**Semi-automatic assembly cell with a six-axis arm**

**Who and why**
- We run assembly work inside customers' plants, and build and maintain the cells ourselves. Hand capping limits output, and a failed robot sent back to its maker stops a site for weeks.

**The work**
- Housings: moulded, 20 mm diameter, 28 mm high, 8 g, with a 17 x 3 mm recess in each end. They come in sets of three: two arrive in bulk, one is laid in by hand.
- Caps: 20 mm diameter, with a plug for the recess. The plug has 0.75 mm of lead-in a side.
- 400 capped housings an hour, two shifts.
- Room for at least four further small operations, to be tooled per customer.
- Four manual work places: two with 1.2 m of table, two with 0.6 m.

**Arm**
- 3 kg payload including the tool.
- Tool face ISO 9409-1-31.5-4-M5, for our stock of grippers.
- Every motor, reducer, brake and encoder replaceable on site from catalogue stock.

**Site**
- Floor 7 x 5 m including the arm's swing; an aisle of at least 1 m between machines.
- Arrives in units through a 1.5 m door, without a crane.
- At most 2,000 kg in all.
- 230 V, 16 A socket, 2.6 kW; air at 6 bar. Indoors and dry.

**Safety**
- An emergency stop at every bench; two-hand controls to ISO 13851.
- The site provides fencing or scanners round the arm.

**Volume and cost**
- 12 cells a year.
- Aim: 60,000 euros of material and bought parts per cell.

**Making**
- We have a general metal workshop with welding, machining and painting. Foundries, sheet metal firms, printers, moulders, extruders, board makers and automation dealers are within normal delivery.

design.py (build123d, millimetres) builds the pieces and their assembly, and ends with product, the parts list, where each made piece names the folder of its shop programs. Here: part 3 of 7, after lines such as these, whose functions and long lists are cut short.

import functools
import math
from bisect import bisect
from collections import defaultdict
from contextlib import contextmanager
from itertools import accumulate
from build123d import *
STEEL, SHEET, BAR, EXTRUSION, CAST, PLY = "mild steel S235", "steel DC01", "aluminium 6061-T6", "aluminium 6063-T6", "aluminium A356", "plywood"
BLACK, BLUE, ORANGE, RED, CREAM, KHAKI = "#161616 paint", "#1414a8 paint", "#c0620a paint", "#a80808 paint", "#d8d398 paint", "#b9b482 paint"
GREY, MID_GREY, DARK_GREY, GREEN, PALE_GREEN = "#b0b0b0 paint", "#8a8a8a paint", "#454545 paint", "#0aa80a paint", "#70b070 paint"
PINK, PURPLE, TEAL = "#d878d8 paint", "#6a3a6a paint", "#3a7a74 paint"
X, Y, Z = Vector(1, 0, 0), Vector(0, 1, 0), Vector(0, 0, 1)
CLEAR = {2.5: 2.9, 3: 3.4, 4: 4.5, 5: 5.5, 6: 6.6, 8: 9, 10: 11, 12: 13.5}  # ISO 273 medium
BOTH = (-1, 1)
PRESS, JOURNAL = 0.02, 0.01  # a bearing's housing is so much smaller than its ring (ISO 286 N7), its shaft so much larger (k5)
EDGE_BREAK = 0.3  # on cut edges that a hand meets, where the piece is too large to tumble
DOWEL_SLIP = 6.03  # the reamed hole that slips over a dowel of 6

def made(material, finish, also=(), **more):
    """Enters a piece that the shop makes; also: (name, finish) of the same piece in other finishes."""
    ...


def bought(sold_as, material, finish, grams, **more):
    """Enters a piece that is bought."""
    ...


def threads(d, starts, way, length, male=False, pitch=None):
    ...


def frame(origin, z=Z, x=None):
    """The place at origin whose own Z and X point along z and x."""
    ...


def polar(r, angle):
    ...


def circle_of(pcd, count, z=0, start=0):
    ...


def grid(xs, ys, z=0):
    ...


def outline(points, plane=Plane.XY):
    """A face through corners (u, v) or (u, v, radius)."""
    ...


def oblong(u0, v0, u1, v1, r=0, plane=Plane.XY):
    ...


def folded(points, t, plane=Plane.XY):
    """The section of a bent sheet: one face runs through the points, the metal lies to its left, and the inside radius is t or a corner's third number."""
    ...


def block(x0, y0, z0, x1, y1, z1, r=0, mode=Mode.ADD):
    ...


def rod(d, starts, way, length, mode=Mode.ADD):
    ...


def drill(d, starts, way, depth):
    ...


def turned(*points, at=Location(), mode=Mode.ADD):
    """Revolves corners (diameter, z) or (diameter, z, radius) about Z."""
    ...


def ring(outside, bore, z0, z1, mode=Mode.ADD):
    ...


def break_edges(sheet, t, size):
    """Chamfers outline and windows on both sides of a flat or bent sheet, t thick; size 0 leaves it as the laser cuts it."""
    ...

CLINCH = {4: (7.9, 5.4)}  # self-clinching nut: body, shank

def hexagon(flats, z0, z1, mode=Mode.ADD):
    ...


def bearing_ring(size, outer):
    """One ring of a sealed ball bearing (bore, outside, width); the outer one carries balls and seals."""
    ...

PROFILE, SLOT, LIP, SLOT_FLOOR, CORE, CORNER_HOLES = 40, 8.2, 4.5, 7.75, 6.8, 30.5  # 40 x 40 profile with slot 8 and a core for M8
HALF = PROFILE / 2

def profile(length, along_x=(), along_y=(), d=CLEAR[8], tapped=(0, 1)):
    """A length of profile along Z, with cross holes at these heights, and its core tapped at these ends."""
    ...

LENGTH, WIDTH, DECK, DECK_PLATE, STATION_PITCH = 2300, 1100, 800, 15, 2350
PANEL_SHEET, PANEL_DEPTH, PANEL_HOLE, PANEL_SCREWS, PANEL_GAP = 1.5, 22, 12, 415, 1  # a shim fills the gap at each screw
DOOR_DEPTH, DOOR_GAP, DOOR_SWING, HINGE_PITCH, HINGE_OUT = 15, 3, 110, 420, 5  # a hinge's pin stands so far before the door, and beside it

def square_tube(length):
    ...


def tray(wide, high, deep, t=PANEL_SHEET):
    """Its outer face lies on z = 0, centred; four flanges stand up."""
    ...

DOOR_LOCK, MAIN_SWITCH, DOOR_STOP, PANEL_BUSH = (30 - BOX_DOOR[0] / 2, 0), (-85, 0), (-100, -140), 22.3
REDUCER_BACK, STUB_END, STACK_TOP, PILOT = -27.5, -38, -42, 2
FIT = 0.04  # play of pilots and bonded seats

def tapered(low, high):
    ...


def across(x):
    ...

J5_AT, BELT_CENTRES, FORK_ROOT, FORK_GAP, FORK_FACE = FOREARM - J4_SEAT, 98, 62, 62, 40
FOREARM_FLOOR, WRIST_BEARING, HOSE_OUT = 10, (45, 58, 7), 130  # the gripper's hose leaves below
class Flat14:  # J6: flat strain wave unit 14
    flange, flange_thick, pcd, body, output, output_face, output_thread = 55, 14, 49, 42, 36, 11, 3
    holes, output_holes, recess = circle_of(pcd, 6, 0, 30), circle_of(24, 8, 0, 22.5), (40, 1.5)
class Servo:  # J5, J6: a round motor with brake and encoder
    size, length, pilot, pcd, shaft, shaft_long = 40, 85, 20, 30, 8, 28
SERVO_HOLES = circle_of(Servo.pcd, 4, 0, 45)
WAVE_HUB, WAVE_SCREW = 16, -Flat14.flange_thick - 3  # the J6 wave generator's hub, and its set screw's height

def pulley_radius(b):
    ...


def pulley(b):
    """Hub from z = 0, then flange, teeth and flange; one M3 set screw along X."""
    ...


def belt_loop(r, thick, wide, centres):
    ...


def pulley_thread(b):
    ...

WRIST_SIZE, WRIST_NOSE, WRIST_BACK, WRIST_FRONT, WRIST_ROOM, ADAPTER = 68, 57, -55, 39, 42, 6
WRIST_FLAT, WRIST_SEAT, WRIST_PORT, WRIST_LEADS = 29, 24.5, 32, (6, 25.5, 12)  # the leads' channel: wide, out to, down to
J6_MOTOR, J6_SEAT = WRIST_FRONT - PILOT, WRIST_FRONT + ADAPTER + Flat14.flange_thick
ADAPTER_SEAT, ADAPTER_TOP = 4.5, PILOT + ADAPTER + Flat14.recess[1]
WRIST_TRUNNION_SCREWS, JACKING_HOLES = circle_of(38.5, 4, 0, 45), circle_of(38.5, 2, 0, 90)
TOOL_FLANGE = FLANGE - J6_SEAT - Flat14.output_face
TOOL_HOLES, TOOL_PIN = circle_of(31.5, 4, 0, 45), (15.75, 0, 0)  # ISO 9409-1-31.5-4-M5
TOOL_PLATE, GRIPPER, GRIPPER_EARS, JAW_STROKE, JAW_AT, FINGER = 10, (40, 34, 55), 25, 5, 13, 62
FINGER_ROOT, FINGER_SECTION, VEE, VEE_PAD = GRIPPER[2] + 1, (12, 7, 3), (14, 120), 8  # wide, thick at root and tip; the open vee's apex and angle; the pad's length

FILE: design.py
@made(BAR, "aluminium")
def make_wrist_trunnion():
    """Screwed to the wrist housing; two screws in its jacking holes draw it out of its bearing."""
    seat, reach = WRIST_BEARING[0] + JOURNAL, FORK_FACE - WRIST_FLAT
    with BuildPart() as trunnion:
        turned((24, -2), (seat + 3.5, -2), (seat + 3.5, 0), (seat, 0), (seat, reach - 0.5), (seat - 1, reach), (WRIST_PORT - FIT, reach), (WRIST_PORT - FIT, reach + 3), (WRIST_PORT - 1, reach + 3.5), (22, reach + 3.5), (22, -1))
        drill(CLEAR[3], [(x, y, -2) for x, y, _ in WRIST_TRUNNION_SCREWS], Z, reach + 2)
        drill(3, [(x, y, -2) for x, y, _ in JACKING_HOLES], Z, reach + 2)
    return trunnion.part


@made(BAR, "black anodised aluminium")
def make_motor_adapter():
    """The J6 motor's face is z = 0; its spigots centre it in the wrist housing and in the reducer."""
    rear, front, top = WRIST_ROOM - FIT, Flat14.recess[0] - FIT, PILOT + ADAPTER
    with BuildPart() as adapter:
        turned((Servo.pilot + 1, 0), (rear - 0.6, 0), (rear, 0.3), (rear, PILOT), (WRIST_NOSE, PILOT), (WRIST_NOSE, top), (front, top), (front, ADAPTER_TOP - 0.3), (front - 0.6, ADAPTER_TOP), (Servo.pilot, ADAPTER_TOP), (Servo.pilot, 0.5))
        drill(CLEAR[3], Flat14.holes + SERVO_HOLES, Z, ADAPTER_TOP)
        drill(6, [(x, y, ADAPTER_SEAT) for x, y, _ in SERVO_HOLES], Z, ADAPTER_TOP)
        drill(3.6, [(0, 0, J6_SEAT + WAVE_SCREW - J6_MOTOR)], X, WRIST_NOSE)  # reaches the wave generator's set screw
    return adapter.part


@made("stainless steel 303", "steel")
def make_tool_flange():
    with BuildPart() as flange:
        turned((Flat14.output, 0), (Flat14.output, -PILOT + 0.5), (Flat14.output + 1, -PILOT), (40, -PILOT), (40, TOOL_FLANGE - 0.5), (39, TOOL_FLANGE), (21, TOOL_FLANGE), (20, TOOL_FLANGE - 0.5), (20, TOOL_FLANGE - 4), (0, TOOL_FLANGE - 4), (0, 0))
        drill(5, TOOL_HOLES + [TOOL_PIN], Z, TOOL_FLANGE)
        drill(5, TOOL_HOLES + [TOOL_PIN], -Z, PILOT)
        drill(CLEAR[3], Flat14.output_holes, Z, TOOL_FLANGE)
        drill(6, [(x, y, 4) for x, y, _ in Flat14.output_holes], Z, TOOL_FLANGE)
    return flange.part


@made(BAR, "aluminium")
def make_tool_plate():
    with BuildPart() as plate:
        turned((0, -3), (19, -3), (20 - FIT, -2.5), (20 - FIT, 0), (62, 0), (62, TOOL_PLATE - 0.5), (61, TOOL_PLATE), (0, TOOL_PLATE))
        drill(CLEAR[5], TOOL_HOLES, Z, TOOL_PLATE)
        drill(9, [(x, y, 4.5) for x, y, _ in TOOL_HOLES], Z, TOOL_PLATE)
        drill(5, [TOOL_PIN], Z, TOOL_PLATE)
        drill(4, grid((-GRIPPER_EARS, GRIPPER_EARS), [0]), Z, TOOL_PLATE)
    return plate.part


AIR_GRIPPER = "parallel gripper, closed by its spring and opened by an air cylinder of bore 25 at 0.5 MPa, 5 mm and 80 N a jaw"
JAW_THREADS = [(JAW_AT + 3, 0, GRIPPER[2] + z) for z in (5, 12)]


@bought(AIR_GRIPPER, "aluminium", "aluminium", 250)
def make_gripper_body():
    wide, thick, long = GRIPPER
    with BuildPart() as gripper:
        block(-wide / 2, -thick / 2, 0, wide / 2, thick / 2, long, 3)
        block(-GRIPPER_EARS - 5, -8, 0, GRIPPER_EARS + 5, 8, 5, 3)
        drill(CLEAR[4], grid((-GRIPPER_EARS, GRIPPER_EARS), [0]), Z, 5)
        for s in BOTH:  # the jaws' guides
            for half, z0, z1 in ((7.05, long - 8.05, long - 3.95), (4.05, long - 4, long)):
                block(s * (JAW_AT - 3 - JAW_STROKE), -half, z0, s * (JAW_AT + 3), half, z1, mode=Mode.SUBTRACT)
    return gripper.part


@bought(AIR_GRIPPER, "steel", "steel", 9, threads=threads(3, JAW_THREADS, -X, 6))
def make_gripper_jaw():
    with BuildPart() as jaw:
        block(JAW_AT - 3, -7, GRIPPER[2] - 8, JAW_AT + 3, 7, GRIPPER[2] - 4)
        block(JAW_AT - 3, -4, GRIPPER[2] - 4, JAW_AT + 3, 4, GRIPPER[2] + 16)
        drill(3, JAW_THREADS, -X, 6)
    return jaw.part


@made(BAR, MID_GREY)
def make_gripper_finger():
    """Its thin tip passes between a carrier's parts."""
    (wide, root, tip), x, end = FINGER_SECTION, JAW_AT + 3, FINGER_ROOT + FINGER
    with BuildPart() as finger:
        extrude(outline([(x, FINGER_ROOT), (x + root, FINGER_ROOT), (x + root, FINGER_ROOT + 22), (x + tip, end - 12), (x + tip, end), (x, end)], Plane.XZ), wide / 2, both=True)
        drill(CLEAR[3], JAW_THREADS, X, root)
    return finger.part


@made("rubber NBR", "black rubber")
def make_finger_pad():
    """Its vee centres a round part; a pair takes 16 to 24."""
    half, back = FINGER_SECTION[0] / 2, JAW_AT + 3
    lip = VEE[0] - half / math.tan(math.radians(VEE[1] / 2))
    with BuildPart() as pad:
        extrude(outline([(back, -half), (back, half), (lip, half), (VEE[0], 0), (lip, -half)]), VEE_PAD, dir=Z)
    return pad.part


# ================================================================ conveyor, track and transfer rail
LINE_Y, RAIL_Y = 800, STATION_PITCH + 140  # centre lines of the belt conveyor and of the transfer rail
ROLLER, ROLLER_AT, BELT, BELT_WIDE = 42, 877.5, 1.5, 38
CROWN, CROWN_LAND = 0.2, 20  # a drum falls off to both ends from a straight middle, which keeps the belt clear of the guides
BELT_TOP = ROLLER_AT + ROLLER / 2 + BELT
GUIDE, GUIDE_DOWN, GUIDE_UP = 3, 28, 30  # side guides: thickness, and reach from the beam's centre
SIDE = HALF + GUIDE
CONVEYOR, BEAM_SHORT, CONVEYOR_STANDS = (-40, 2169), 30, (180, 780, 1250, 1900)  # rollers' x; the carriers run toward -X, and the belt is pulled from that end
END_PLATE, END_BOLTS, ROLLER_BEARING = (24, 140, 56, 10), (60, 120), (12, 28, 8)  # nose, tail, height, thickness; 6001
CLAMP_PITCH = 100  # a carrier and a stopper's pin lie between neighbours
CLAMPS = [(280, -1), *((first + CLAMP_PITCH * k, 1 - 2 * (k % 2)) for first, count in ((860, 4), (1600, 3)) for k in range(count))]  # x, and side; the arm reaches the group of four, the others hold waiting carriers
STOPPER_AHEAD, STOPPER_UP, STOPPER_BUSH, LENS = 46, 28.5, 10, (26, 8)  # the stopper's axis from its clamp and from the beam's centre; the sensor's beam from its clamp, and its window
PLATE_BOLTS = [*(CONVEYOR[0] + x for x in END_BOLTS), *(CONVEYOR[1] - x for x in END_BOLTS)]
CONVEYOR_BOLTS = sorted([*CONVEYOR_STANDS, *PLATE_BOLTS, *(x - STOPPER_AHEAD for x, _ in CLAMPS)])
STAND, STAND_FOOT = (36, 4), 22
MOTOR_CENTRES, MOTOR_OUT, MOTOR_SQUARE, MOTOR_SHEET = 120, 72, 66, 4
MOTOR_BRACKET, GUARD_FACE, GUARD_TOP, GUARD_LIP = 200, 43, 42, 18  # length; the guard's face from the belt's centre line, and its top over the shafts
GUARD_SCREWS, MOTOR_EARTH = grid((-12, 12), [GUARD_TOP + 11]), (0, -MOTOR_OUT, 24)
MOTOR_FOOT, MOTOR_FEET = 40, grid([0], (-MOTOR_OUT - 20, -MOTOR_OUT - 42))
TRACK_ROLLERS, TRACK_X, TRACK_BEND, TRACK_FOOT, POST_ANGLE = (2220, 2200), 2680, 200, 846, 31  # the sprockets' x: the first one pulls the chain


class Chain:  # its section as (half width, from, to), counted from a sprocket's axis
    slat, leg, tab, slot = (19, 22, 25), (6, 13, 22), (10, 13, 15.5), 3
    teeth, tooth_tip, tooth_wide, bore, screw_at = 9, 21.5, 5, 16, 6.5


SLIDE_RAIL, LEDGE, TRACK_WEB = (6.3, 14, 16, 22), (7.8, HALF, 17.5, 20.5), 7  # sections, out from the centre line and from the sprockets' level; the web's underside
TRACK_SPACER = (12, 2.5)  # diameter and wall of the tubes round the end plates' bolts
POST_PLATE, POST_CAP, GUSSET = (200, 10), (80, 6), (70, 90, 6)
RAIL, RAIL_AT, RAIL_POSTS, RAIL_POST = (-40, 2015), 1060, (80, 550, 990, 1440, 1990), (45, 25)
RAIL_TOP = RAIL_AT + HALF
SLIDE_ANGLE, SLIDE_FOOT = 22, ROLLER_AT + Chain.slat[2] + 4  # from the rail's end down to the track
SLIDE_LONG = round((RAIL_TOP - 1 - SLIDE_FOOT) / math.sin(math.radians(SLIDE_ANGLE)))
SLIDE = Pos(RAIL[1] + 2, 0, RAIL_TOP - 1) * Rot(0, SLIDE_ANGLE, 0)
CARRIER, NEST, PART, NOTCH = (85, 38, 12), 10, (20, 28), (7, 1)  # a carrier's three nests, and the depth and root radius of its two vees
NESTS, NEST_BORE, NEST_LEAD = (-30, 0, 30), PART[0] + 0.25, 1
PART_TOP, PART_RECESS, CAP_HEAD_HIGH = CARRIER[2] - NEST + PART[1], (17, 3), 6  # a cap's plug goes into the recess
ROW_Y, ROW_PITCH = RAIL_Y - HALF + CARRIER[1] / 2, CARRIER[0] + 0.3  # at each handler a detent draws the carrier clear of the one behind, and against the front guide
ROW = [495 + ROW_PITCH * k for k in range(18)]  # carriers on the rail; the worker lays one before the pusher, whose stroke moves all on by one
STATIONS, GAP_SENSOR_AT = (1, 3, 5, 7, 10, 12, 15), ROW[0] - 110  # the carriers that stand under a handler; the sensor sees the one laid before the pusher
DETENT_UP, DETENT_PIN, DETENT_STROKE, GUIDE_EAR = HALF + 7, 4, 8, 8  # from the beam's centre
DETENT_LONG, DETENT_GUIDED = 50, 24  # the passing carriers push the pin from the side, so it runs in a long guide
RAIL_PORTS = [GAP_SENSOR_AT, *(ROW[k] for k in STATIONS)]


@made(EXTRUSION, DARK_GREY)
def make_conveyor_beam():
    start = CONVEYOR[0] + BEAM_SHORT
    return profile(CONVEYOR[1] - BEAM_SHORT - start, [x - start for x in CONVEYOR_BOLTS], d=CLEAR[6], tapped=())


@made(EXTRUSION, DARK_GREY)
def make_rail_beam():
    return profile(RAIL[1] - RAIL[0], [x - RAIL[0] for x in RAIL_POSTS], d=CLEAR[6], tapped=())


def side_guide(start, end, bolts):
    with BuildPart() as guide:
        block(start, -GUIDE_DOWN, 0, end, GUIDE_UP, GUIDE, 3)
        drill(CLEAR[6], grid(bolts, [0]), Z, GUIDE)
    return guide.part


@made("aluminium 5052-H32", DARK_GREY)
def make_conveyor_guide(edge=EDGE_BREAK):
    """Either side's: notched for the stoppers' bushes and the sensors' beams."""
    with BuildPart() as guide:
        add(side_guide(CONVEYOR[0] + BEAM_SHORT, CONVEYOR[1] - BEAM_SHORT, CONVEYOR_BOLTS))
        for x, side in CLAMPS:
            for u, wide, low in ((x - STOPPER_AHEAD, STOPPER_BUSH + 0.4, STOPPER_UP - STOPPER_BUSH / 2 - 0.2), (x + side * LENS[0], LENS[1], BELT_TOP - ROLLER_AT)):
                block(u - wide / 2, low, 0, u + wide / 2, GUIDE_UP + 10, GUIDE, 2, Mode.SUBTRACT)
        break_edges(guide, GUIDE, edge)
    return guide.part


@made("aluminium 5052-H32", TEAL)
def make_front_rail_guide(edge=EDGE_BREAK):
    with BuildPart() as guide:
        add(side_guide(*RAIL, RAIL_POSTS))
        break_edges(guide, GUIDE, edge)
    return guide.part


@made("aluminium 5052-H32", PURPLE)
def make_rear_rail_guide(edge=EDGE_BREAK):
    """Its ears are tapped M8 x 1 for the detents and the sensor."""
    with BuildPart() as guide:
        add(side_guide(*RAIL, RAIL_POSTS))
        for x in RAIL_PORTS:
            block(x - GUIDE_EAR - 2, 0, 0, x + GUIDE_EAR + 2, DETENT_UP + GUIDE_EAR, GUIDE, 4)
        break_edges(guide, GUIDE, edge)
        drill(8, grid(RAIL_PORTS, [DETENT_UP]), Z, GUIDE)
    return guide.part


def threaded_barrel(long):
    """M8 x 1, with its face on z = 0 and its lock nut behind the guide."""
    with BuildPart() as barrel_body:
        rod(8, [(0, 0, 0)], -Z, long)
        hexagon(12, -GUIDE - 4, -GUIDE)
    return barrel_body.part


DETENT, BARREL_THREAD = "long-stroke spring plunger M8 x 1 x 50 with lock nut, hardened pin 4 in a greased guide, stroke 8, 4 to 8 N", threads(8, [(0, 0, 0)], -Z, GUIDE, True, 1)


@bought(DETENT, "stainless steel 303", "steel", 15, threads=BARREL_THREAD)
def make_detent_body():
    with BuildPart() as detent:
        add(threaded_barrel(DETENT_LONG))
        drill(DETENT_PIN + 0.1, [(0, 0, 0)], -Z, DETENT_GUIDED + DETENT_STROKE + 2)
    return detent.part


@bought(DETENT, "alloy steel", "bright steel", 3)
def make_detent_pin():
    """As it stands in a carrier's vee, pressed in by 1 from its free length."""
    r = DETENT_PIN / 2
    tip = 2 * HALF - CARRIER[1] + NOTCH[0] - r * (math.sqrt(2) - 1)
    with BuildPart() as pin:
        turned((0, -DETENT_GUIDED), (2 * r, -DETENT_GUIDED), (2 * r, tip, r), (0, tip))
    return pin.part


@bought("diffuse photoelectric sensor M8 x 1 with lock nut, 24 V, 20 mm", "stainless steel 303", "steel", 14, threads=BARREL_THREAD)
def make_gap_sensor():
    return threaded_barrel(40)


@made(BAR, RED)
def make_rail_post():
    wide, thick = RAIL_POST
    with BuildPart() as column:
        block(-wide / 2, 0, 0, wide / 2, thick, RAIL_TOP - DECK)
        drill(6, [(0, 0, RAIL_AT - DECK)], Y, thick)
        drill(8, [(0, thick / 2, 0)], Z, 22)
    return column.part


@made(BAR, PINK, also=[("Track end plate", BLACK)])
def make_conveyor_end_plate():
    """Its bearing seat faces the roller; the slots let it slide to tighten the belt."""
    nose, tail, high, thick = END_PLATE
    with BuildPart() as plate:
        extrude(outline([(-nose, -high / 2, 20), (tail, -high / 2, 4), (tail, high / 2, 4), (-nose, high / 2, 20)]), -thick, dir=Z)
        drill(ROLLER_BEARING[1] - PRESS, [(0, 0, 0)], -Z, ROLLER_BEARING[2])
        drill(ROLLER_BEARING[1] - 4, [(0, 0, 0)], -Z, thick)
        with BuildSketch(), Locations(*grid(END_BOLTS, [0])):
            SlotCenterToCenter(8, 7.2)
        extrude(amount=-thick, mode=Mode.SUBTRACT)
    return plate.part


DRIVE_JOURNAL = MOTOR_OUT - 8 - SIDE - ROLLER_BEARING[2]


def roller(drum, journal):
    """drum: its diameter between the guides; without one it is a sprocket's shaft."""
    d, end, neck = ROLLER_BEARING[0] + JOURNAL, SIDE + ROLLER_BEARING[2], Chain.bore - FIT
    rim, face = drum - 2 * CROWN, HALF - 0.5
    middle = [(neck, -face), (rim, -face), (drum, -CROWN_LAND / 2), (drum, CROWN_LAND / 2), (rim, face), (neck, face)] if drum else []
    with BuildPart() as shaft:
        turned((0, -end), (d - 1, -end), (d, 0.5 - end), (d, -SIDE), (neck, -SIDE), *middle, (neck, SIDE), (d, SIDE), (d, end + journal - 0.5), (d - 1, end + journal), (0, end + journal))
        if journal:
            block(ROLLER_BEARING[0] / 2 - 1, -d, end + journal - 18, d, d, end + journal, mode=Mode.SUBTRACT)  # flat for the pulley's screw
        if not drum:
            block(Chain.bore / 2 - 1, -d, -Chain.tab[0], d, d, Chain.tab[0], mode=Mode.SUBTRACT)  # flat for the sprocket's screw
    return shaft.part


@made("stainless steel 303", "steel")
def make_idler_roller():
    return roller(ROLLER, 0)


@made("stainless steel 303", "steel")
def make_drive_roller():
    return roller(ROLLER, DRIVE_JOURNAL)


@made("stainless steel 303", "steel")
def make_idler_shaft():
    return roller(0, 0)


@made("stainless steel 303", "steel")
def make_sprocket_shaft():
    return roller(0, DRIVE_JOURNAL)


@bought("sprocket for plastic chain, pitch 12.7, 9 teeth, bore 16", "stainless steel 303", "steel", 68, threads=threads(4, [(Chain.bore / 2, 0, Chain.screw_at)], X, Chain.tab[1] - Chain.bore / 2))
def make_track_sprocket():
    half, root, _ = Chain.tab
    with BuildPart() as sprocket:
        ring(2 * root, Chain.bore, -half, half)
        with BuildSketch(), PolarLocations(0, Chain.teeth):
            add(outline([(root - 1, -3.6), (root + 4.5, -3.2), (Chain.tooth_tip, -1.2), (Chain.tooth_tip, 1.2), (root + 4.5, 3.2), (root - 1, 3.6)]))
        extrude(amount=Chain.tooth_wide / 2, both=True)
        drill(4, [(0, 0, Chain.screw_at)], X, root)
    return sprocket.part


@bought("ball bearing 6001-2RS, 12 x 28 x 8", "bearing steel", "steel", 7)
def make_roller_bearing_inner():
    return bearing_ring(ROLLER_BEARING, False)


@bought("ball bearing 6001-2RS, 12 x 28 x 8", "bearing steel", "steel", 15)
def make_roller_bearing_outer():
    return bearing_ring(ROLLER_BEARING, True)


@bought("endless polyurethane conveyor belt 38 x 1.5", "TPU", "black rubber", 300, flexible=True)
def make_conveyor_belt():
    return belt_loop(ROLLER / 2, BELT, BELT_WIDE, CONVEYOR[1] - CONVEYOR[0])


@made(STEEL, DARK_GREY)
def make_conveyor_stand():
    wide, t = STAND
    high = ROLLER_AT - DECK
    with BuildPart() as stand:
        extrude(folded([(0, high + 14), (0, 0), (STAND_FOOT + 14, 0)], t, Plane.YZ), wide / 2, both=True)
        drill(CLEAR[6], [(0, 0, high)], Y, t)
        drill(CLEAR[6], [(0, STAND_FOOT, 0)], Z, t)
    return stand.part


class MotorBelt:
    pitch, teeth, wide, hub, bore, back, depth = 5, 20, 9, 7, 12, 1.7, 2.1


GEARMOTOR = "geared induction motor 230 V 25 W, 80 mm frame, 20 to 1, 72 rpm, 2.6 N m"
GEARMOTOR_HOLES = grid((-MOTOR_SQUARE / 2, MOTOR_SQUARE / 2), (-MOTOR_SQUARE / 2, MOTOR_SQUARE / 2))


@bought(GEARMOTOR, "aluminium", DARK_GREY, 2300, threads=threads(5, GEARMOTOR_HOLES, -Z, 10))
def make_gearmotor_case():
    with BuildPart() as case:
        block(-40, -40, -55, 40, 40, 0, 5)
        turned((0, -55), (80, -55), (80, -125), (104, -125), (104, -150, 8), (50, -150), (50, -147), (0, -147))
        drill(5, GEARMOTOR_HOLES, -Z, 10)
        drill(MotorBelt.bore + 0.1, [(0, 0, 0)], -Z, 30)
    return case.part


@bought(GEARMOTOR, "steel", "bright steel", 48)
def make_gearmotor_shaft():
    with BuildPart() as shaft:
        rod(MotorBelt.bore, [(0, 0, -29.9)], Z, 54)
        block(MotorBelt.bore / 2 - 1, -6, 6, 7, 6, 25, mode=Mode.SUBTRACT)
    return shaft.part


@made("aluminium 5052-H32", GREY)
def make_motor_bracket():
    """Carries the motor at either end; its oversize foot holes let it slide to tighten the belt. Beside the foot it stands clear of deck and bench."""
    high, t = ROLLER_AT - DECK, MOTOR_SHEET
    with BuildPart() as bracket:
        extrude(folded([(-MOTOR_OUT - 52, 0), (t - MOTOR_OUT, 0, 6), (t - MOTOR_OUT, high + GUARD_TOP + GUARD_LIP)], t, Plane.YZ), MOTOR_BRACKET / 2, both=True)
        for s in BOTH:
            block(s * MOTOR_FOOT / 2, -2 * MOTOR_OUT, 0, s * MOTOR_BRACKET, 0, 3 * t, mode=Mode.SUBTRACT)
        for x in (-MOTOR_CENTRES / 2, MOTOR_CENTRES / 2):
            drill(20, [(x, -MOTOR_OUT, high)], Y, t)
            drill(CLEAR[5], [(x + u, -MOTOR_OUT, high + v) for u, v, _ in GEARMOTOR_HOLES], Y, t)
        drill(CLEAR[6] + 1.4, MOTOR_FEET, Z, t)
        drill(4, [MOTOR_EARTH, *((x, -MOTOR_OUT, high + z) for x, z, _ in GUARD_SCREWS)], Y, t)
    return bracket.part


def belt_guard(roller_at):
    """Closes the toothed belt in against the motor bracket, and lifts off over the roller's journal."""
    high, t, half, web = ROLLER_AT - DECK, PANEL_SHEET, MOTOR_BRACKET / 2, MOTOR_SHEET - MOTOR_OUT
    top = high + GUARD_TOP
    with BuildPart() as guard:
        extrude(folded([(half, web), (half, -GUARD_FACE), (-half, -GUARD_FACE), (-half, web)], t, Plane.XY.offset(2)), top - 2 * t - 2, dir=Z)
        extrude(folded([(-GUARD_FACE, 2), (-GUARD_FACE, top), (web + t, top), (web + t, top + GUARD_LIP)], t, Plane.YZ), half - 2 * t, both=True)
        extrude(outline([(roller_at - 9, 0), (roller_at + 9, 0), (roller_at + 9, high + 9, 8), (roller_at - 9, high + 9, 8)], Plane.XZ.offset(GUARD_FACE)), t, dir=-Y, mode=Mode.SUBTRACT)
        drill(CLEAR[4], [(x, web, high + z) for x, z, _ in GUARD_SCREWS], Y, t)
    return guard.part


@made(SHEET, PINK)
def make_conveyor_belt_guard():
    return belt_guard(-MOTOR_CENTRES / 2)


@made(SHEET, PINK)
def make_track_belt_guard():
    return belt_guard(MOTOR_CENTRES / 2)


@bought("toothed pulley HTD 5M, 20 teeth, bore 12", "aluminium", "aluminium", 32, threads=pulley_thread(MotorBelt))
def make_motor_pulley():
    return pulley(MotorBelt)


@bought("toothed belt HTD 340-5M-9", "rubber", "black rubber", 8, flexible=True)
def make_motor_belt():
    return belt_loop(pulley_radius(MotorBelt), MotorBelt.back, MotorBelt.wide, MOTOR_CENTRES)


def track_line(out, short=BEAM_SHORT):
    """The track's corners, out from its centre line."""
    return [(TRACK_ROLLERS[0] + short, LINE_Y - out), (TRACK_X + out, LINE_Y - out, TRACK_BEND + out), (TRACK_X + out, RAIL_Y + out, TRACK_BEND + out), (TRACK_ROLLERS[1] + short, RAIL_Y + out)]


def track_strip(near, far, low, high, short=BEAM_SHORT, mode=Mode.ADD):
    """Follows the track between two distances from its centre line, and two heights over the sprockets' level."""
    extrude(outline(track_line(near, short) + track_line(far, short)[::-1], Plane.XY.offset(ROLLER_AT + min(low, high))), abs(high - low), dir=Z, mode=mode)


def track_side(out, edge):
    points = [(p[0], p[1], *(r - GUIDE for r in p[2:])) for p in track_line(out)]
    with BuildPart() as side:
        extrude(folded(points, GUIDE, Plane.XY.offset(TRACK_FOOT)), ROLLER_AT + GUIDE_UP - TRACK_FOOT, dir=Z)
        break_edges(side, GUIDE, edge)
        for x, y in zip(TRACK_ROLLERS, (LINE_Y, RAIL_Y)):
            drill(CLEAR[6], [(x + u, y - SIDE, ROLLER_AT) for u in END_BOLTS], Y, 2 * SIDE)
    return side.part


@made(STEEL, "#303030 paint")
def make_outer_track_side(edge=EDGE_BREAK):
    return track_side(SIDE, edge)


@made(STEEL, "#303030 paint")
def make_inner_track_side(edge=EDGE_BREAK):
    return track_side(-HALF, edge)


@made(STEEL, "#303030 paint")
def make_track_bed():
    """The web between the two runs; the track is open above and below."""
    with BuildPart() as bed:
        track_strip(-HALF, HALF, TRACK_WEB, TRACK_WEB + GUIDE)
    return bed.part


@made(STEEL, "#303030 paint")
def make_track_spacer():
    """Holds the track's sides apart against an end plate's bolt."""
    d, wall = TRACK_SPACER
    with BuildPart() as spacer:
        ring(d, d - 2 * wall, -HALF, HALF)
    return spacer.part


def track_ledge(side):
    """The upper run's; the lower run has its like."""
    near, far, low, high = LEDGE
    with BuildPart() as ledge:
        track_strip(side * near, side * far, low, high)
    return ledge.part


@made(STEEL, "#303030 paint")
def make_inner_track_ledge():
    return track_ledge(-1)


@made(STEEL, "#303030 paint")
def make_outer_track_ledge():
    return track_ledge(1)

def slide_rail(side):
    """The slats slide on it; in the bends it takes the legs' side thrust and holds the tabs down."""
    near, far, low, high = SLIDE_RAIL
    with BuildPart() as rail:
        track_strip(side * near, side * far, low, high)
        track_strip(side * LEDGE[0], side * HALF, *LEDGE[2:], mode=Mode.SUBTRACT)
    return rail.part


WEAR_STRIP = "clip-on UHMW-PE slide rail for a 3 mm ledge, off the coil"


@bought(f"{WEAR_STRIP}, 2.35 m", "HDPE", "black plastic", 62, flexible=True)
def make_inner_slide_rail():
    return slide_rail(-1)


@bought(f"{WEAR_STRIP}, 2.4 m", "HDPE", "black plastic", 64, flexible=True)
def make_outer_slide_rail():
    return slide_rail(1)


@made(STEEL, "#303030 paint")
def make_slide_bed():
    """Finished carriers tip off the rail, and slide down it onto the track."""
    with BuildPart() as bed:
        block(0, -HALF, -GUIDE, SLIDE_LONG, HALF, 0)
    return bed.part


@made(STEEL, "#303030 paint")
def make_slide_side(edge=EDGE_BREAK):
    """Stands on a side of the track."""
    seat, along = ROLLER_AT + GUIDE_UP, lambda u, w: list((SLIDE * Pos(u, 0, w)).position)[::2]
    upper, lower = along(0, 0)[0], along(SLIDE_LONG, 9)
    with BuildPart() as side:
        extrude(outline([(upper, RAIL_TOP - 16), (TRACK_ROLLERS[1] + 100, seat), (lower[0], seat), lower, (upper, along(0, 0)[1] + 9 / math.cos(math.radians(SLIDE_ANGLE)))], Plane.XZ), GUIDE, dir=Y)
        break_edges(side, GUIDE, edge)
    return side.part


@bought("side-flexing acetal slat chain with hold-down tabs, 38 wide, pitch 12.7, least radius 150, 250 N", "acetal (POM)", "#0c5a14 plastic", 1250)
def make_track_belt():
    bands = [(-Chain.slat[0], *Chain.slat), *((s * Chain.slot, s * half, low, high) for s in BOTH for half, low, high in (Chain.leg, Chain.tab))]
    with BuildPart() as belt:
        for near, far, low, high in bands:
            for s in BOTH:
                track_strip(near, far, s * low, s * high, 0)
            for x, y, out in zip(TRACK_ROLLERS, (LINE_Y, RAIL_Y), (-1, 1)):
                revolve(oblong(y + out * near, ROLLER_AT + low, y + out * far, ROLLER_AT + high, 0, across(x)), Axis((x, y, ROLLER_AT), -Y), 180)
    return belt.part


@made(STEEL, "#303030 paint")
def make_track_post():
    return square_tube(TRACK_FOOT - POST_PLATE[1] - POST_CAP[1])


@made(STEEL, GREY)
def make_post_plate():
    wide, thick = POST_PLATE
    with BuildPart() as plate:
        block(-wide / 2, -wide / 2, 0, wide / 2, wide / 2, thick, 5)
        drill(CLEAR[12], circle_of(wide, 4, 0, 45), Z, thick)  # for M12 floor anchors
        drill(12, [(0, 0, 0)], Z, thick)  # vents the post
    return plate.part


@made(STEEL, MID_GREY)
def make_post_cap():
    wide, thick = POST_CAP
    with BuildPart() as cap:
        block(-wide / 2, -wide / 2, 0, wide / 2, wide / 2, thick, 5)
    return cap.part


@made(STEEL, "#303030 paint")
def make_post_gusset():
    long, high, thick = GUSSET
    with BuildPart() as gusset:
        extrude(outline([(0, 0), (long, 0), (long, 10), (10, high), (0, high)], Plane.XZ), thick / 2, both=True)
    return gusset.part


def nest_pocket(mouth):
    turned((0, -NEST), (NEST_BORE, -NEST), (NEST_BORE, -NEST_LEAD), (NEST_BORE + 2 * NEST_LEAD, 0), (0, 0), at=Pos(mouth), mode=Mode.SUBTRACT)


@made("acetal (POM)", "#707070 plastic")
def make_carrier():
    """The worker loads its middle nest, the bowls the other two. A clamp's tongue or a detent centres it by a vee."""
    (long, wide, high), (deep, root) = CARRIER, NOTCH
    with BuildPart() as carrier:
        block(-long / 2, -wide / 2, 0, long / 2, wide / 2, high, 17)
        for s in BOTH:
            extrude(outline([(-deep, s * wide / 2), (0, s * (wide / 2 - deep), root), (deep, s * wide / 2)]), high, dir=Z, mode=Mode.SUBTRACT)
        for x in NESTS:
            nest_pocket((x, 0, high))
    return carrier.part


@bought("workpiece: moulded housing 20 x 28, alike at both ends", "PA6", "grey plastic", 8, prop=True)
def make_workpiece():
    (d, high), (bore, deep) = PART, PART_RECESS
    with BuildPart() as part:
        turned((0, deep), (bore, deep), (bore, 0), (d - 1, 0), (d, 0.5), (d, high - 0.5), (d - 1, high), (bore, high), (bore, high - deep), (0, high - deep))
    return part.part


@bought("workpiece: moulded cap 20 x 9", "PA6", "dark grey plastic", 2.8, prop=True)
def make_workpiece_cap():
    bore, deep = PART_RECESS
    with BuildPart() as cap:
        turned((0, 0), (bore - 1.5, 0), (bore - 0.1, 0.7), (bore - 0.1, deep), (PART[0], deep), (PART[0], deep + CAP_HEAD_HIGH, 0.5), (0, deep + CAP_HEAD_HIGH))
    return cap.part


# ================================================================ pneumatic stations
CYLINDER, ROD_PITCH, CYLINDER_PLATE, CYLINDER_NOSE = (54, 21, 53), 24, 21, 12  # wide, thick, length less stroke; the front plate's threads and face
SHORT_STROKE, LONG_STROKE = 50, 100
SHELF_SHEET, SHELF_WIDE, SHELF_LONG, SHELF_FEET = 4, 32, 140, grid((-110, -30), [52])
VALVE_HOLES, VALVE_END, SENSOR_HOLES = grid([-122], (-14, 14)), -152, [(-14, SHELF_WIDE, z) for z in (-20, -45.4)]
PAD, OVERRUN, TONGUE = 8, 2, (10, 3, 6)  # a clamp meets its carrier so far before the end of its stroke; its tongue's width, bevel and length
CLAMP_HEIGHT, CLAMP_BACK = BELT_TOP + CARRIER[2] + 2 - DECK, CARRIER[1] - HALF - (NOTCH[0] - TONGUE[0] / 2 + TONGUE[1]) + SHORT_STROKE - OVERRUN + PAD + CYLINDER_NOSE
STOPPER_STROKE, STOPPER_PIN, STOPPER_LONG, STOPPER_FOOT = 25, 6, 52, 4
PUSHER_AT, PUSHER_HEIGHT = ROW[0] - CARRIER[0] / 2 - LONG_STROKE - PAD - CYLINDER_NOSE, RAIL_AT + GUIDE_UP + 8 - DECK
HOOD, HOOD_AT, HOOD_FEET = (240, 140, 145), 1420, grid((-90, 90), (-85, 85))
AIR_TANKS, SMALL_FEEDER = [(640, 950), (1420, 980)], (1400, 615)
FED_STATIONS = STATIONS[3::2]
FED = tuple(ROW[k] + u for k, u in zip(FED_STATIONS, NESTS[::2]))  # two handlers load the outer nests from the bowls; five lift the middle part to a post and back
HANDLERS = sorted([*FED, *(ROW[k] for k in STATIONS if k not in FED_STATIONS)])  # one kind of handler at every station, without the product's own tooling
TOOLING, TOOLING_PLATE = (520, RAIL_Y + 56, 1930, RAIL_Y + 560), 10
POST_SIDE, POST_BACK, HANDLER_PLATE, LIFT_PLATE = 70, 315, 10, 8
POST_PINS, POST_PIN = [(s * CORNER_HOLES / 2, s * CORNER_HOLES / 2, 0) for s in BOTH], (6, 16)  # two dowels at each end of a handler's post, half in each piece
CUP_HOLDER, CUP_PORT, CUP, CUP_SQUEEZE, HOSE_FITTING = 16, 7.5, 18, 1, 16.7
LIFT_NOSE = RAIL_TOP + PART_TOP - PART_RECESS[1] - CUP_SQUEEZE + SHORT_STROKE + CUP + CUP_HOLDER + CYLINDER_NOSE  # the lift cylinder's front face
TRAVERSE_AT, TRAVERSE_NOSE = LIFT_NOSE + 125, LONG_STROKE + CYLINDER[1] / 2 + LIFT_PLATE + CYLINDER_NOSE
HANDLER_POST = TRAVERSE_AT - CYLINDER[1] / 2 - HANDLER_PLATE - DECK - TOOLING_PLATE
NEST_POST = RAIL_TOP + CARRIER[2] - DECK - TOOLING_PLATE
MASTS, CAMERA_TURNS, CAMERA_TILT = [(645, RAIL_Y + 445), (1220, RAIL_Y + 130), (1880, RAIL_Y + 500)], (17, -50, 0), 35
PANEL_BOX, PANEL_BOX_AT, PANEL_BOX_FEET, STOP_BUTTON, RESET_BUTTON, LID_NUTS = (465, 300, 85), (1030, STATION_PITCH + 18), (-180, 180), 90, -50, 9
LID_WIDE = PANEL_BOX[0] - 2 * PANEL_SHEET - 1
PANEL_BOX_PLACE = frame((PANEL_BOX_AT[0], PANEL_BOX_AT[1] + PANEL_BOX[2], DECK + PANEL_BOX[1] / 2), -Y, -X)
FIXTURE, FIXTURE_CLAMPS, FIXTURE_SINK = (300, 270, 10), [(-60, 20), (80, 20)], 5
FIXTURE_NESTS = [(x, y + CLAMP_BACK, 0) for x, y in FIXTURE_CLAMPS]


def cylinder_holes(stroke):
    return [(-15, -23, 0), (15 - CYLINDER[2] - stroke, 23, 0)]


NOSE_HOLES = [(CYLINDER_NOSE, s * CYLINDER_PLATE, CYLINDER[1] / 2) for s in BOTH]


def cylinder_body(stroke):
    """It lies on z = 0 and pushes along +X from x = 0."""
    wide, thick, long = CYLINDER
    axes = [(0, s * ROD_PITCH / 2, thick / 2) for s in BOTH]
    with BuildPart() as barrel_block:
        extrude(oblong(-wide / 2, 0, wide / 2, thick, 1.5, Plane.YZ), long + stroke, dir=-X)
        drill(8.1, axes, -X, 30)
        drill(16, [Vector(p) - X * 25 for p in axes], -X, stroke + 12)
        drill(CLEAR[4], cylinder_holes(stroke), Z, thick)
        for y in (-6, 6):  # slots for the reed switches
            block(-long - stroke, y - 2, thick - 1.5, 0, y + 2, thick, mode=Mode.SUBTRACT)
    return barrel_block.part


def cylinder_rods(stroke):
    wide, thick, _ = CYLINDER
    axes = [(2, s * ROD_PITCH / 2, thick / 2) for s in BOTH]
    with BuildPart() as rods:
        block(2, 0.5 - wide / 2, 0.5, CYLINDER_NOSE, wide / 2 - 0.5, thick - 0.5)
        rod(8, axes, -X, stroke + 30)
        rod(15.9, [Vector(p) - X * (27 + stroke) for p in axes], -X, 12)
        drill(4, NOSE_HOLES, -X, 10)
    return rods.part


SHORT_CYLINDER, LONG_CYLINDER = [f"twin-rod air cylinder 16 x {stroke} with cushions and two reed switches, 200 N at 0.5 MPa" for stroke in (SHORT_STROKE, LONG_STROKE)]


@bought(SHORT_CYLINDER, "aluminium", "#585858 paint", 240)
def make_short_cylinder_body():
    return cylinder_body(SHORT_STROKE)


@bought(SHORT_CYLINDER, "steel", "steel", 110, threads=threads(4, NOSE_HOLES, -X, 10))
def make_short_cylinder_rods():
    return cylinder_rods(SHORT_STROKE)


@bought(LONG_CYLINDER, "aluminium", "#585858 paint", 340)
def make_long_cylinder_body():
    return cylinder_body(LONG_STROKE)


@bought(LONG_CYLINDER, "steel", "steel", 150, threads=threads(4, NOSE_HOLES, -X, 10))
def make_long_cylinder_rods():
    return cylinder_rods(LONG_STROKE)


def cylinder_shelf(high, stroke, long, more=()):
    """In its cylinder's frame: the shelf's top is z = 0, and the foot stands high below it at +Y."""
    t = SHELF_SHEET
    with BuildPart() as shelf:
        extrude(folded([(SHELF_FEET[0][1] + 14, t - high), (SHELF_WIDE + t, t - high), (SHELF_WIDE + t, 0), (-SHELF_WIDE, 0)], t, Plane.YZ), long, dir=-X)
        drill(4, cylinder_holes(stroke) + list(more), -Z, t)
        drill(CLEAR[6], [(x, y, -high) for x, y, _ in SHELF_FEET], Z, t)
        if long > 100 and high < 200:
            extrude(oblong(25 - long, 25 - high, -25, -25, 10, Plane.XZ), 60, dir=Y, mode=Mode.SUBTRACT)
    return shelf.part


@made(STEEL, "#303030 paint")
def make_clamp_bracket():
    with BuildPart() as bracket:
        add(cylinder_shelf(CLAMP_HEIGHT, SHORT_STROKE, SHELF_LONG, VALVE_HOLES))
        drill(3, SENSOR_HOLES, Y, SHELF_SHEET)
    return bracket.part


@made(STEEL, KHAKI)
def make_pusher_bracket():
    return cylinder_shelf(PUSHER_HEIGHT, LONG_STROKE, SHELF_LONG + 20)


def nose_pad(wide, down, r=1.5):
    """Its tongue reaches down to the carrier."""
    with BuildPart() as pad:
        extrude(outline([(-26, 10), (-26, -10), (-wide / 2, -10, r), (-wide / 2, -10 - down), (wide / 2, -10 - down), (wide / 2, -10, r), (26, -10), (26, 10)]), PAD, dir=Z)
        drill(CLEAR[4], grid((-CYLINDER_PLATE, CYLINDER_PLATE), [0]), Z, PAD)
    return pad.part


@made("acetal (POM)", "#8a4040 plastic")
def make_clamp_pad():
    """Its tongue is bevelled to the carrier's vee."""
    wide, bevel, down = TONGUE
    with BuildPart() as pad:
        add(nose_pad(wide, down, 0))
        for s in BOTH:
            extrude(outline([(s * (wide / 2 - bevel), PAD), (s * wide / 2, PAD), (s * wide / 2, PAD - bevel)], Plane.XZ.offset(10)), down, dir=-Y, mode=Mode.SUBTRACT)
    return pad.part


@made("acetal (POM)", "#707070 plastic")
def make_pusher_pad():
    return nose_pad(30, PUSHER_HEIGHT + DECK - RAIL_TOP - 1.5)


def solenoid_valve():
    with BuildPart() as valve:
        block(-138, -22, 0, -108, 22, 21, 2)
        block(VALVE_END, -12, 0, -138, 12, 26, 2)
        drill(CLEAR[4], VALVE_HOLES, Z, 21)
    return valve.part


@bought("solenoid valve 5/2, M5 ports, 24 V 1 W", "PBT", "#58a8b0 plastic", 60)
def make_station_valve():
    return solenoid_valve()


@bought("monitored dump valve 3/2, G1/8, 24 V 2 W; without power it exhausts", "aluminium", "yellow plastic", 90)
def make_dump_valve():
    return solenoid_valve()


SENSOR = (20, 12, -9, -50)  # long, thick, top, bottom


@bought("photoelectric sensor with background suppression, 24 V, 100 mm", "PBT", "black plastic", 20)
def make_carrier_sensor():
    """Tells the PLC that a carrier stands at the stopper."""
    (x, y, _), (long, thick, top, bottom) = SENSOR_HOLES[0], SENSOR
    with BuildPart() as sensor:
        block(x - long / 2, y - thick, bottom, x + long / 2, y, top, 1)
        rod(4, [(x + long / 2, LENS[0], top - 2)], X, 0.5)  # lens
        drill(CLEAR[3], SENSOR_HOLES, -Y, thick)
    return sensor.part


STOPPER = "stopper air cylinder 10 x 25 with valve 24 V, pin 6, pushed out by its spring and drawn back by air"


@bought(STOPPER, "aluminium", "#585858 paint", 60)
def make_stopper_body():
    """It stands on a guide's outer face at x = 0, and its bush in the guide's notch."""
    with BuildPart() as stopper:
        extrude(oblong(-9, -8, 9, 8, 1.5, Plane.YZ), STOPPER_LONG, dir=-X)
        block(-STOPPER_FOOT, -9, -STOPPER_UP - 8, 0, 9, 0)
        block(2 - STOPPER_LONG, -7, -21, -22, 7, -8, 1.5)  # valve
        rod(STOPPER_BUSH, [(0, 0, 0)], X, GUIDE)
        drill(STOPPER_PIN + 0.1, [(GUIDE, 0, 0)], -X, 20)
        drill(10, [(-12, 0, 0)], -X, STOPPER_STROKE + 10)
        drill(CLEAR[6], [(0, 0, -STOPPER_UP)], -X, STOPPER_FOOT)
    return stopper.part


@bought(STOPPER, "steel", "steel", 14)
def make_stopper_pin():
    tip = GUIDE + STOPPER_STROKE
    with BuildPart() as pin:
        turned((0, -22), (9.9, -22), (9.9, -12), (STOPPER_PIN, -12), (STOPPER_PIN, tip - 0.5), (STOPPER_PIN - 1, tip), (0, tip), at=frame((0, 0, 0), X))
    return pin.part


@made(SHEET, PINK)
def make_conveyor_hood(edge=EDGE_BREAK):
    """Covers the carriers that wait for the arm."""
    long, wide, high = HOOD
    with BuildPart() as hood:
        extrude(folded([(-wide / 2 - 28, 0), (-wide / 2, 0), (-wide / 2, high), (wide / 2, high), (wide / 2, 0), (wide / 2 + 28, 0)], PANEL_SHEET, Plane.YZ), long / 2, both=True)
        drill(CLEAR[6], HOOD_FEET, Z, PANEL_SHEET)
        extrude(oblong(30 - long / 2, 15, long / 2 - 30, 60, 8, Plane.XZ), wide, both=True, mode=Mode.SUBTRACT)
        break_edges(hood, PANEL_SHEET, edge)
    return hood.part


@bought("air reservoir 2 l, 10 bar, upright, M8 in its foot", "steel", PALE_GREEN, 1900, threads=threads(8, [(0, 0, 0)], Z, 16))
def make_air_tank():
    with BuildPart() as tank:
        turned((0, 0), (130, 0), (130, 195, 14), (30, 200), (30, 208), (0, 208))
        rod(20, [(0, 0, 45)], X, 73)  # port
        turned((0, 20), (124, 20), (124, 190, 12), (0, 195), mode=Mode.SUBTRACT)
        drill(6, [(0, 0, 45)], X, 73)
        drill(8, [(0, 0, 0)], Z, 16)
    return tank.part


CAP_FEEDER = "miniature vibratory bowl feeder 150 mm with controller, tooled for the cap, with chute and dead nest, 230 V 15 W, run input 24 V"
CAP_TRACK, CAP_NEST, CAP_CHUTE = (24, 178, 330), Vector(-95, -61, 208), (PART_RECESS[0] + 0.4, 2.5)  # width, floor, degrees; where the arm takes a cap; the groove for its plug


def cap_chute(x0, x1):
    """Along X through the nest; the caps travel plug down."""
    (wide, deep), y, z = CAP_CHUTE, CAP_NEST.Y, CAP_NEST.Z
    block(x0, y - 12, z - 3, x1, y + 12, z + deep)
    block(CAP_NEST.X - wide / 2, y - wide / 2, z, wide, y + wide / 2, z + 15, wide / 2 - 0.2, Mode.SUBTRACT)


@bought(CAP_FEEDER, "steel", GREEN, 6500, threads=threads(8, [(0, 0, 0)], Z, 16))
def make_cap_feeder_drive():
    with BuildPart() as drum:
        turned((0, 0), (156, 0), (156, 20), (150, 24), (150, 170), (0, 170))
        extrude(outline([(-50, 140), (CAP_NEST.X, 160), (CAP_NEST.X - 6, 160), (CAP_NEST.X - 6, CAP_NEST.Z - 3), (CAP_NEST.X + 6, CAP_NEST.Z - 3), (CAP_NEST.X + 6, 166), (-50, 166)], Plane.XZ.offset(-CAP_NEST.Y - 10)), 6, dir=-Y)  # the nest's bracket
        cap_chute(CAP_NEST.X - 13, CAP_NEST.X + 10)
        drill(8, [(0, 0, 0)], Z, 16)
    return drum.part


@bought(CAP_FEEDER, "aluminium", "#0a300a paint", 420)
def make_cap_feeder_bowl():
    (wide, floor, turn), r = CAP_TRACK, -CAP_NEST.Y
    with BuildPart() as bowl:
        turned((0, 170), (150, 170), (150, 220), (144, 220), (144, floor), (2 * r - wide - 4, floor), (0, floor + 6))
        add(Pos(0, 0, CAP_NEST.Z - 1.5) * Rot(0, 0, -90) * spiral(r, wide, 3, CAP_NEST.Z - floor + 1, turn))
        block(-r, -r - 15, CAP_NEST.Z, 0, -r + 12, 220, mode=Mode.SUBTRACT)  # outlet
        cap_chute(CAP_NEST.X + 11, 0.5)
    return bowl.part


@made(EXTRUSION, "#303030 paint")
def make_handler_post():
    with BuildPart() as column:
        add(profile(HANDLER_POST))
        for z, way in ((0, Z), (HANDLER_POST, -Z)):
            drill(POST_PIN[0], [(x, y, z) for x, y, _ in POST_PINS], way, POST_PIN[1] / 2 + 2)
    return column.part


@made(BAR, "#707070 paint")
def make_handler_plate():
    """In the traverse cylinder's frame."""
    back = TRAVERSE_NOSE - POST_BACK
    with BuildPart() as plate:
        extrude(outline([(-4, -30, 4), (-4, 30, 4), (-120, 30, 20), (back + 25, POST_SIDE + 22, 10), (back - 22, POST_SIDE + 22, 4), (back - 22, -30, 4)]), -HANDLER_PLATE, dir=Z)
        drill(4, cylinder_holes(LONG_STROKE), -Z, HANDLER_PLATE)
        drill(CLEAR[8], [(back, POST_SIDE, 0)], -Z, HANDLER_PLATE)
        drill(DOWEL_SLIP, [(back - y, POST_SIDE + x, 0) for x, y, _ in POST_PINS], -Z, HANDLER_PLATE)
    return plate.part


@made(BAR, MID_GREY)
def make_lift_plate():
    """In the lift cylinder's frame."""
    top = LIFT_NOSE - TRAVERSE_AT
    with BuildPart() as plate:
        block(top - 12, -30, -LIFT_PLATE, -4, 30, 0, 4)
        drill(4, cylinder_holes(SHORT_STROKE), -Z, LIFT_PLATE)
        drill(CLEAR[4], grid([top], (-CYLINDER_PLATE, CYLINDER_PLATE)), -Z, LIFT_PLATE)
    return plate.part


CUP_CHANNELS = [(4.2, Vector(0, 0, CUP_HOLDER), -Z, 11), (3, Vector(0, 10, CUP_PORT), -Y, 10)]  # the vacuum's way from the cup's port to the hose's


@made(BAR, "aluminium")
def make_cup_holder():
    with BuildPart() as holder:
        block(-26, -10, 0, 26, 10, CUP_HOLDER)
        drill(CLEAR[4], grid((-CYLINDER_PLATE, CYLINDER_PLATE), [0]), Z, CUP_HOLDER)
        for d, mouth, way, deep in CUP_CHANNELS:
            drill(5, [mouth], way, 6)
            drill(d, [mouth], way, deep)
    return holder.part


SUCTION_CUP = "silicone bellows cup 15 mm on an M5 stem, gives 5 mm, holds 6 N"


@bought(SUCTION_CUP, "brass", "nickel", 2.2, threads=threads(5, [(0, 0, 0)], -Z, 4.5, True))
def make_cup_stem():
    with BuildPart() as stem:
        hexagon(8, 0, 3)
        turned((0, -4.5), (5, -4.5), (5, 0), (4.5, 0), (4.5, 7), (0, 7))
        Hole(1.1)
    return stem.part


@bought(SUCTION_CUP, "silicone rubber", "black rubber", 0.6, flexible=True)
def make_suction_cup():
    outside = [(6.9, 3), (6.9, 7), (13.8, 10.1), (13.8, 10.8), (10.5, 13.9), (15, CUP)]
    with BuildPart() as cup:
        turned(*outside, *((d - 2.4, z) for d, z in outside[::-1]))
    return cup.part


@bought("straight push-in connector M5 with seal, for 4 mm hose", "brass", "nickel", 7.7, threads=threads(5, [(0, 0, 0)], -Z, 4, True))
def make_hose_fitting():
    with BuildPart() as fitting_body:
        hexagon(10, 0, 4)
        turned((0, -4), (5, -4), (5, 0), (9.8, 0), (9.8, 14.5), (8, 14.5), (8, HOSE_FITTING), (0, HOSE_FITTING))
        Hole(1.25)
        drill(4.2, [(0, 0, HOSE_FITTING)], -Z, 15)
    return fitting_body.part


@made(BAR, "#707070 paint")
def make_nest_post():
    """A part waits in its pocket for the station's own work."""
    with BuildPart() as nest:
        rod(30, [(0, 0, 0)], Z, NEST_POST)
        nest_pocket((0, 0, NEST_POST))
        drill(8, [(0, 0, 0)], Z, 22)
    return nest.part


CAMERA = frame((0, 0, 48), (0, *polar(-1, CAMERA_TILT)), X)  # it looks along Z of this frame


@bought("inspection camera with ring lamp, 24 V 6 W, on a ball head with M8 stud", "aluminium", "black paint", 420, threads=threads(8, [(0, 0, 0)], -Z, 12, True))
def make_camera():
    with BuildPart() as camera:
        turned((0, -12), (8, -12), (8, 0), (26, 0), (26, 14, 5), (10, 14), (10, 30), (0, 30))
        extrude(oblong(-22, -22, 22, 22, 4, Plane(CAMERA).offset(-30)), 55, dir=Plane(CAMERA).z_dir)
        turned((0, -38), (12, -38), (12, 0), (30, 0), (30, 46), (40, 46), (40, 56), (24, 56), (24, 52), (0, 52), at=CAMERA)
    return camera.part


@made("aluminium 5052-H32", GREY)
def make_panel_box(edge=EDGE_BREAK):
    wide, high, deep = PANEL_BOX
    with BuildPart() as box:
        add(tray(wide, high, deep))
        break_edges(box, PANEL_SHEET, edge)
        drill(CLEAR[6], [(x, high / 2, deep / 2) for x in PANEL_BOX_FEET], -Y, PANEL_SHEET)
        drill(24, [(0, high / 2, deep / 2)], -Y, PANEL_SHEET)
        drill(PANEL_BUSH, [(-wide / 2, -up, deep / 2 - 4) for up in (STOP_BUTTON, RESET_BUTTON)], X, PANEL_SHEET)
        drill(CLEAR[4], [(-wide / 2, 0, deep - LID_NUTS)], X, wide)
    return box.part


@made(SHEET, GREY)
def make_panel_box_lid():
    wide, high, _ = PANEL_BOX
    with BuildPart() as lid:
        add(tray(LID_WIDE, high - 2 * PANEL_SHEET - 1, DOOR_DEPTH))
        drill(CLINCH[4][1], [(-wide / 2, 0, LID_NUTS)], X, wide)
    return lid.part


def parts_bin(long, wide, high):
    with BuildPart() as tub:
        tapered(oblong(5 - long / 2, 5 - wide / 2, long / 2 - 5, wide / 2 - 5, 6), oblong(-long / 2, -wide / 2, long / 2, wide / 2, 8, Plane.XY.offset(high)))
        loft([oblong(7 - long / 2, 7 - wide / 2, long / 2 - 7, wide / 2 - 7, 4, Plane.XY.offset(2)), oblong(2 - long / 2, 2 - wide / 2, long / 2 - 2, wide / 2 - 2, 6, Plane.XY.offset(high))], ruled=True, mode=Mode.SUBTRACT)
    return tub.part


@bought("parts bin 300 x 130 x 95", "PP", "#484880 plastic", 210)
def make_catch_bin():
    return parts_bin(300, 130, 95)


@bought("parts bin 300 x 130 x 130", "PP", "#b8b8b8 plastic", 260)
def make_reject_bin():
    return parts_bin(300, 130, 130)


def clamp_place(x, side):
    return frame((x, LINE_Y + side * CLAMP_BACK, DECK + CLAMP_HEIGHT), Z, -Y * side)


def stopper_place(x, side):
    return frame((x - STOPPER_AHEAD, LINE_Y + side * SIDE, ROLLER_AT + STOPPER_UP), Z, -Y * side)


def fixture_place(x, y):
    return frame((x, y, FIXTURE[2] + CLAMP_HEIGHT), Z, Y)


def under(at, holes):
    """Where the holes of something that stands at a place fall on the plate under it."""
    return [(*list((at * Pos(p)).position)[:2], 0) for p in holes]


@made(BAR, MID_GREY)
def make_fixture_plate():
    long, wide, thick = FIXTURE
    with BuildPart() as plate:
        block(-long / 2, -wide / 2, 0, long / 2, wide / 2, thick, 8)
        drill(6, [p for at in FIXTURE_CLAMPS for p in under(fixture_place(*at), SHELF_FEET)], Z, thick)
        drill(CLEAR[8], FIXTURE_NESTS, Z, thick)
        drill(15, FIXTURE_NESTS, Z, FIXTURE_SINK)
    return plate.part


@made(BAR, MID_GREY)
def make_fixture_nest():
    """Its channel is the conveyor's: the clamp holds a carrier in it while the worker loads it."""
    floor, top = BELT_TOP - DECK, ROLLER_AT + GUIDE_UP - DECK
    with BuildPart() as nest:
        block(-20, -25, 0, 20, 25, top)
        block(-20, -HALF, floor, 20, HALF, top, mode=Mode.SUBTRACT)
        drill(8, [(0, 0, 0)], Z, 16)
    return nest.part


# ================================================================ bowl feeders
BOWL, BOWL_SHEET, BOWL_DEEP, SPIRAL = 400, 2, 110, (25, 3)  # bowl and track are sprayed with polyurethane, for grip
SPIRAL_RADIUS = BOWL / 2 - BOWL_SHEET - SPIRAL[0] / 2
OUTLET_WIDE, SELECTOR = PART[0] + 2, (8, PART[0] + 2, 12, 55, 80)  # its ledge, the height under its rail; where the ledge narrows, widens and is whole again
OUTLET_AT = BOWL / 2 - BOWL_SHEET - OUTLET_WIDE / 2
BOWLS = [(x - OUTLET_AT, STATION_PITCH + 920) for x in FED]
FEEDER_FOOT, FEEDER_BASE, FEEDER_DISC, FEEDER_GAP, FEEDER_FEET = 30, (280, 50), (270, 20), 124, circle_of(220, 3, 0, 30)
DISC_AT = FEEDER_FOOT + FEEDER_BASE[1] + FEEDER_GAP
BOWL_AT = DISC_AT + FEEDER_DISC[1]
FEED_LEVEL = RAIL_TOP + CARRIER[2] - NEST - DECK  # parts slide at this height over the deck
OUTLET_LEVEL = FEED_LEVEL + 2.5  # and step down to it from the bowl, whose rubber feet settle by 1 to 1.5
LEAF, LEAF_HOLES, LEAF_LEAN, LEAF_RADIUS, LEAF_CLAMP = (95, 50, 2), (79, 38), 30, 98, 5  # the bowl rings at about 55 Hz on them, and throws at 17 degrees at its track
BOWL_TWIST, FEEDER_EARTH = 0.3, (7, -15, 0)  # degrees each way; the earth screw under the base
LEAF_POST, LEAF_POST_HOLES = 35, grid([-34], (-12, 12))
MAGNET, MAGNET_GAP, ARMATURE, MAGNET_HOLES, ARMATURE_HOLES, MAGNET_WAY = 80, 0.6, 14, grid((-52, 52), [0]), grid((-28, 28), [0]), 55
COVER_SHEET, COVER_AT, COVER_ANGLES = 1, 20, (60, 180, 300)  # the cover's open seam lets it spring over the base
OUTLET, LINEAR_RAIL_SIZE, LINEAR_MOUTH, LINEAR_DRIVE = 210, (30, 20), (3, 30), (200, 60, 110)
LINEAR_START, LINEAR_END = BOWLS[0][1] - OUTLET - 2.5, ROW_Y + LONG_STROKE - PART[0] / 2 - 4
LINEAR_AT, LINEAR_FEET, LINEAR_SCREWS = RAIL_Y + 390, grid([0], (-90, 90)), grid([0], (-50, 50))
LINEAR_LEG = FEED_LEVEL - 10 - LINEAR_DRIVE[2] - TOOLING_PLATE


def leaf_frames():
    """At the middle of each leaf: X is tangential, Y radial."""
    return [Rot(0, 0, 120 * k) * Pos(0, LEAF_RADIUS, DISC_AT - FEEDER_GAP / 2) for k in range(3)]


LEAN, OVER = Rot(0, -LEAF_LEAN, 0), Rot(0, 180, 0)


def post_screws(at):
    return [p for leaf in leaf_frames() for p in under(leaf * at, LEAF_POST_HOLES)]


@made(STEEL, DARK_GREY)
def make_feeder_base():
    d, thick = FEEDER_BASE
    with BuildPart() as base:
        turned((0, 0), (d - 2, 0), (d, 1), (d, thick - 1), (d - 2, thick), (0, thick))
        drill(CLEAR[8], FEEDER_FEET + [(0, -MAGNET_WAY, 0)], Z, thick)
        drill(6, [(x, y, thick) for x, y, _ in post_screws(Location()) + MAGNET_HOLES], -Z, 14)
        drill(4, [FEEDER_EARTH], Z, 10)
        for a in COVER_ANGLES:
            drill(4, [(*polar(d / 2, a), COVER_AT + 12)], Vector(polar(-1, a)), 10)
    return base.part


@made(BAR, "aluminium")
def make_feeder_disc():
    d, thick = FEEDER_DISC
    with BuildPart() as disc:
        turned((0, 0), (d - 2, 0), (d, 1), (d, thick - 1), (d - 2, thick), (0, thick))
        drill(12, [(0, 0, 0)], Z, thick)
        drill(6, post_screws(OVER), Z, thick)
        drill(CLEAR[6], ARMATURE_HOLES, Z, thick)
        drill(11, [(x, y, thick) for x, y, _ in ARMATURE_HOLES], -Z, 7)
    return disc.part


def leaf_holes(end, x):
    """In the leaning frame: the two holes at one end of a leaf."""
    return [(x, s * LEAF_HOLES[1] / 2, end * LEAF_HOLES[0] / 2) for s in BOTH]


@made(STEEL, "black steel")
def make_leaf_post():
    """The lower post, in its leaf's frame; turned over, it is the upper one."""
    foot = -FEEDER_GAP / 2
    face = lambda z: (-z * math.tan(math.radians(LEAF_LEAN)) - LEAF[2] / 2 / math.cos(math.radians(LEAF_LEAN)), z)
    with BuildPart() as seat:
        extrude(outline([(-44, foot), face(foot), face(foot + LEAF_POST), (-16, foot + LEAF_POST), (-16, foot + 12), (-44, foot + 12)], Plane.XZ), LEAF[1] / 2, both=True)
        drill(CLEAR[6], [(x, y, foot) for x, y, _ in LEAF_POST_HOLES], Z, 12)
        drill(6, [(LEAN * Pos(p)).position for p in leaf_holes(-1, -LEAF[2] / 2)], -Plane(LEAN).x_dir, 13)
    return seat.part


@made("spring steel", "blackened steel")
def make_leaf_spring():
    long, wide, thick = LEAF
    with BuildPart() as leaf:
        block(-thick / 2, -wide / 2, -long / 2, thick / 2, wide / 2, long / 2)
        drill(7, leaf_holes(1, -thick) + leaf_holes(-1, -thick), X, 2 * thick)
    return leaf.part


@made(STEEL, "black steel")
def make_leaf_clamp():
    with BuildPart() as bar:
        block(LEAF[2] / 2, -LEAF[1] / 2 - 3, -9, LEAF[2] / 2 + LEAF_CLAMP, LEAF[1] / 2 + 3, 9)
        drill(CLEAR[6], leaf_holes(0, 0), X, 10)
    return bar.part


FEEDER_MAGNET = "vibratory feeder solenoid with armature, 230 V 120 VA, 50 to 60 Hz"


@bought(FEEDER_MAGNET, "laminated silicon steel", "black plastic", 2900)
def make_feeder_magnet():
    with BuildPart() as magnet:
        block(-62, -25, 0, 62, 25, 8, 6)
        block(-MAGNET / 2, -32, 8, MAGNET / 2, 32, FEEDER_GAP - ARMATURE - 20, 8)
        for x in (-30, 0, 30):
            block(x - 8, -20, 8, x + 8, 20, FEEDER_GAP - ARMATURE - MAGNET_GAP)
        drill(CLEAR[6], MAGNET_HOLES, Z, 8)
    return magnet.part


@bought(FEEDER_MAGNET, "laminated silicon steel", "steel", 340, threads=threads(6, [(x, y, FEEDER_GAP) for x, y, _ in ARMATURE_HOLES], -Z, ARMATURE))
def make_feeder_armature():
    with BuildPart() as armature:
        block(-MAGNET / 2, -20, FEEDER_GAP - ARMATURE, MAGNET / 2, 20, FEEDER_GAP, 4)
        drill(6, ARMATURE_HOLES, Z, FEEDER_GAP)
    return armature.part
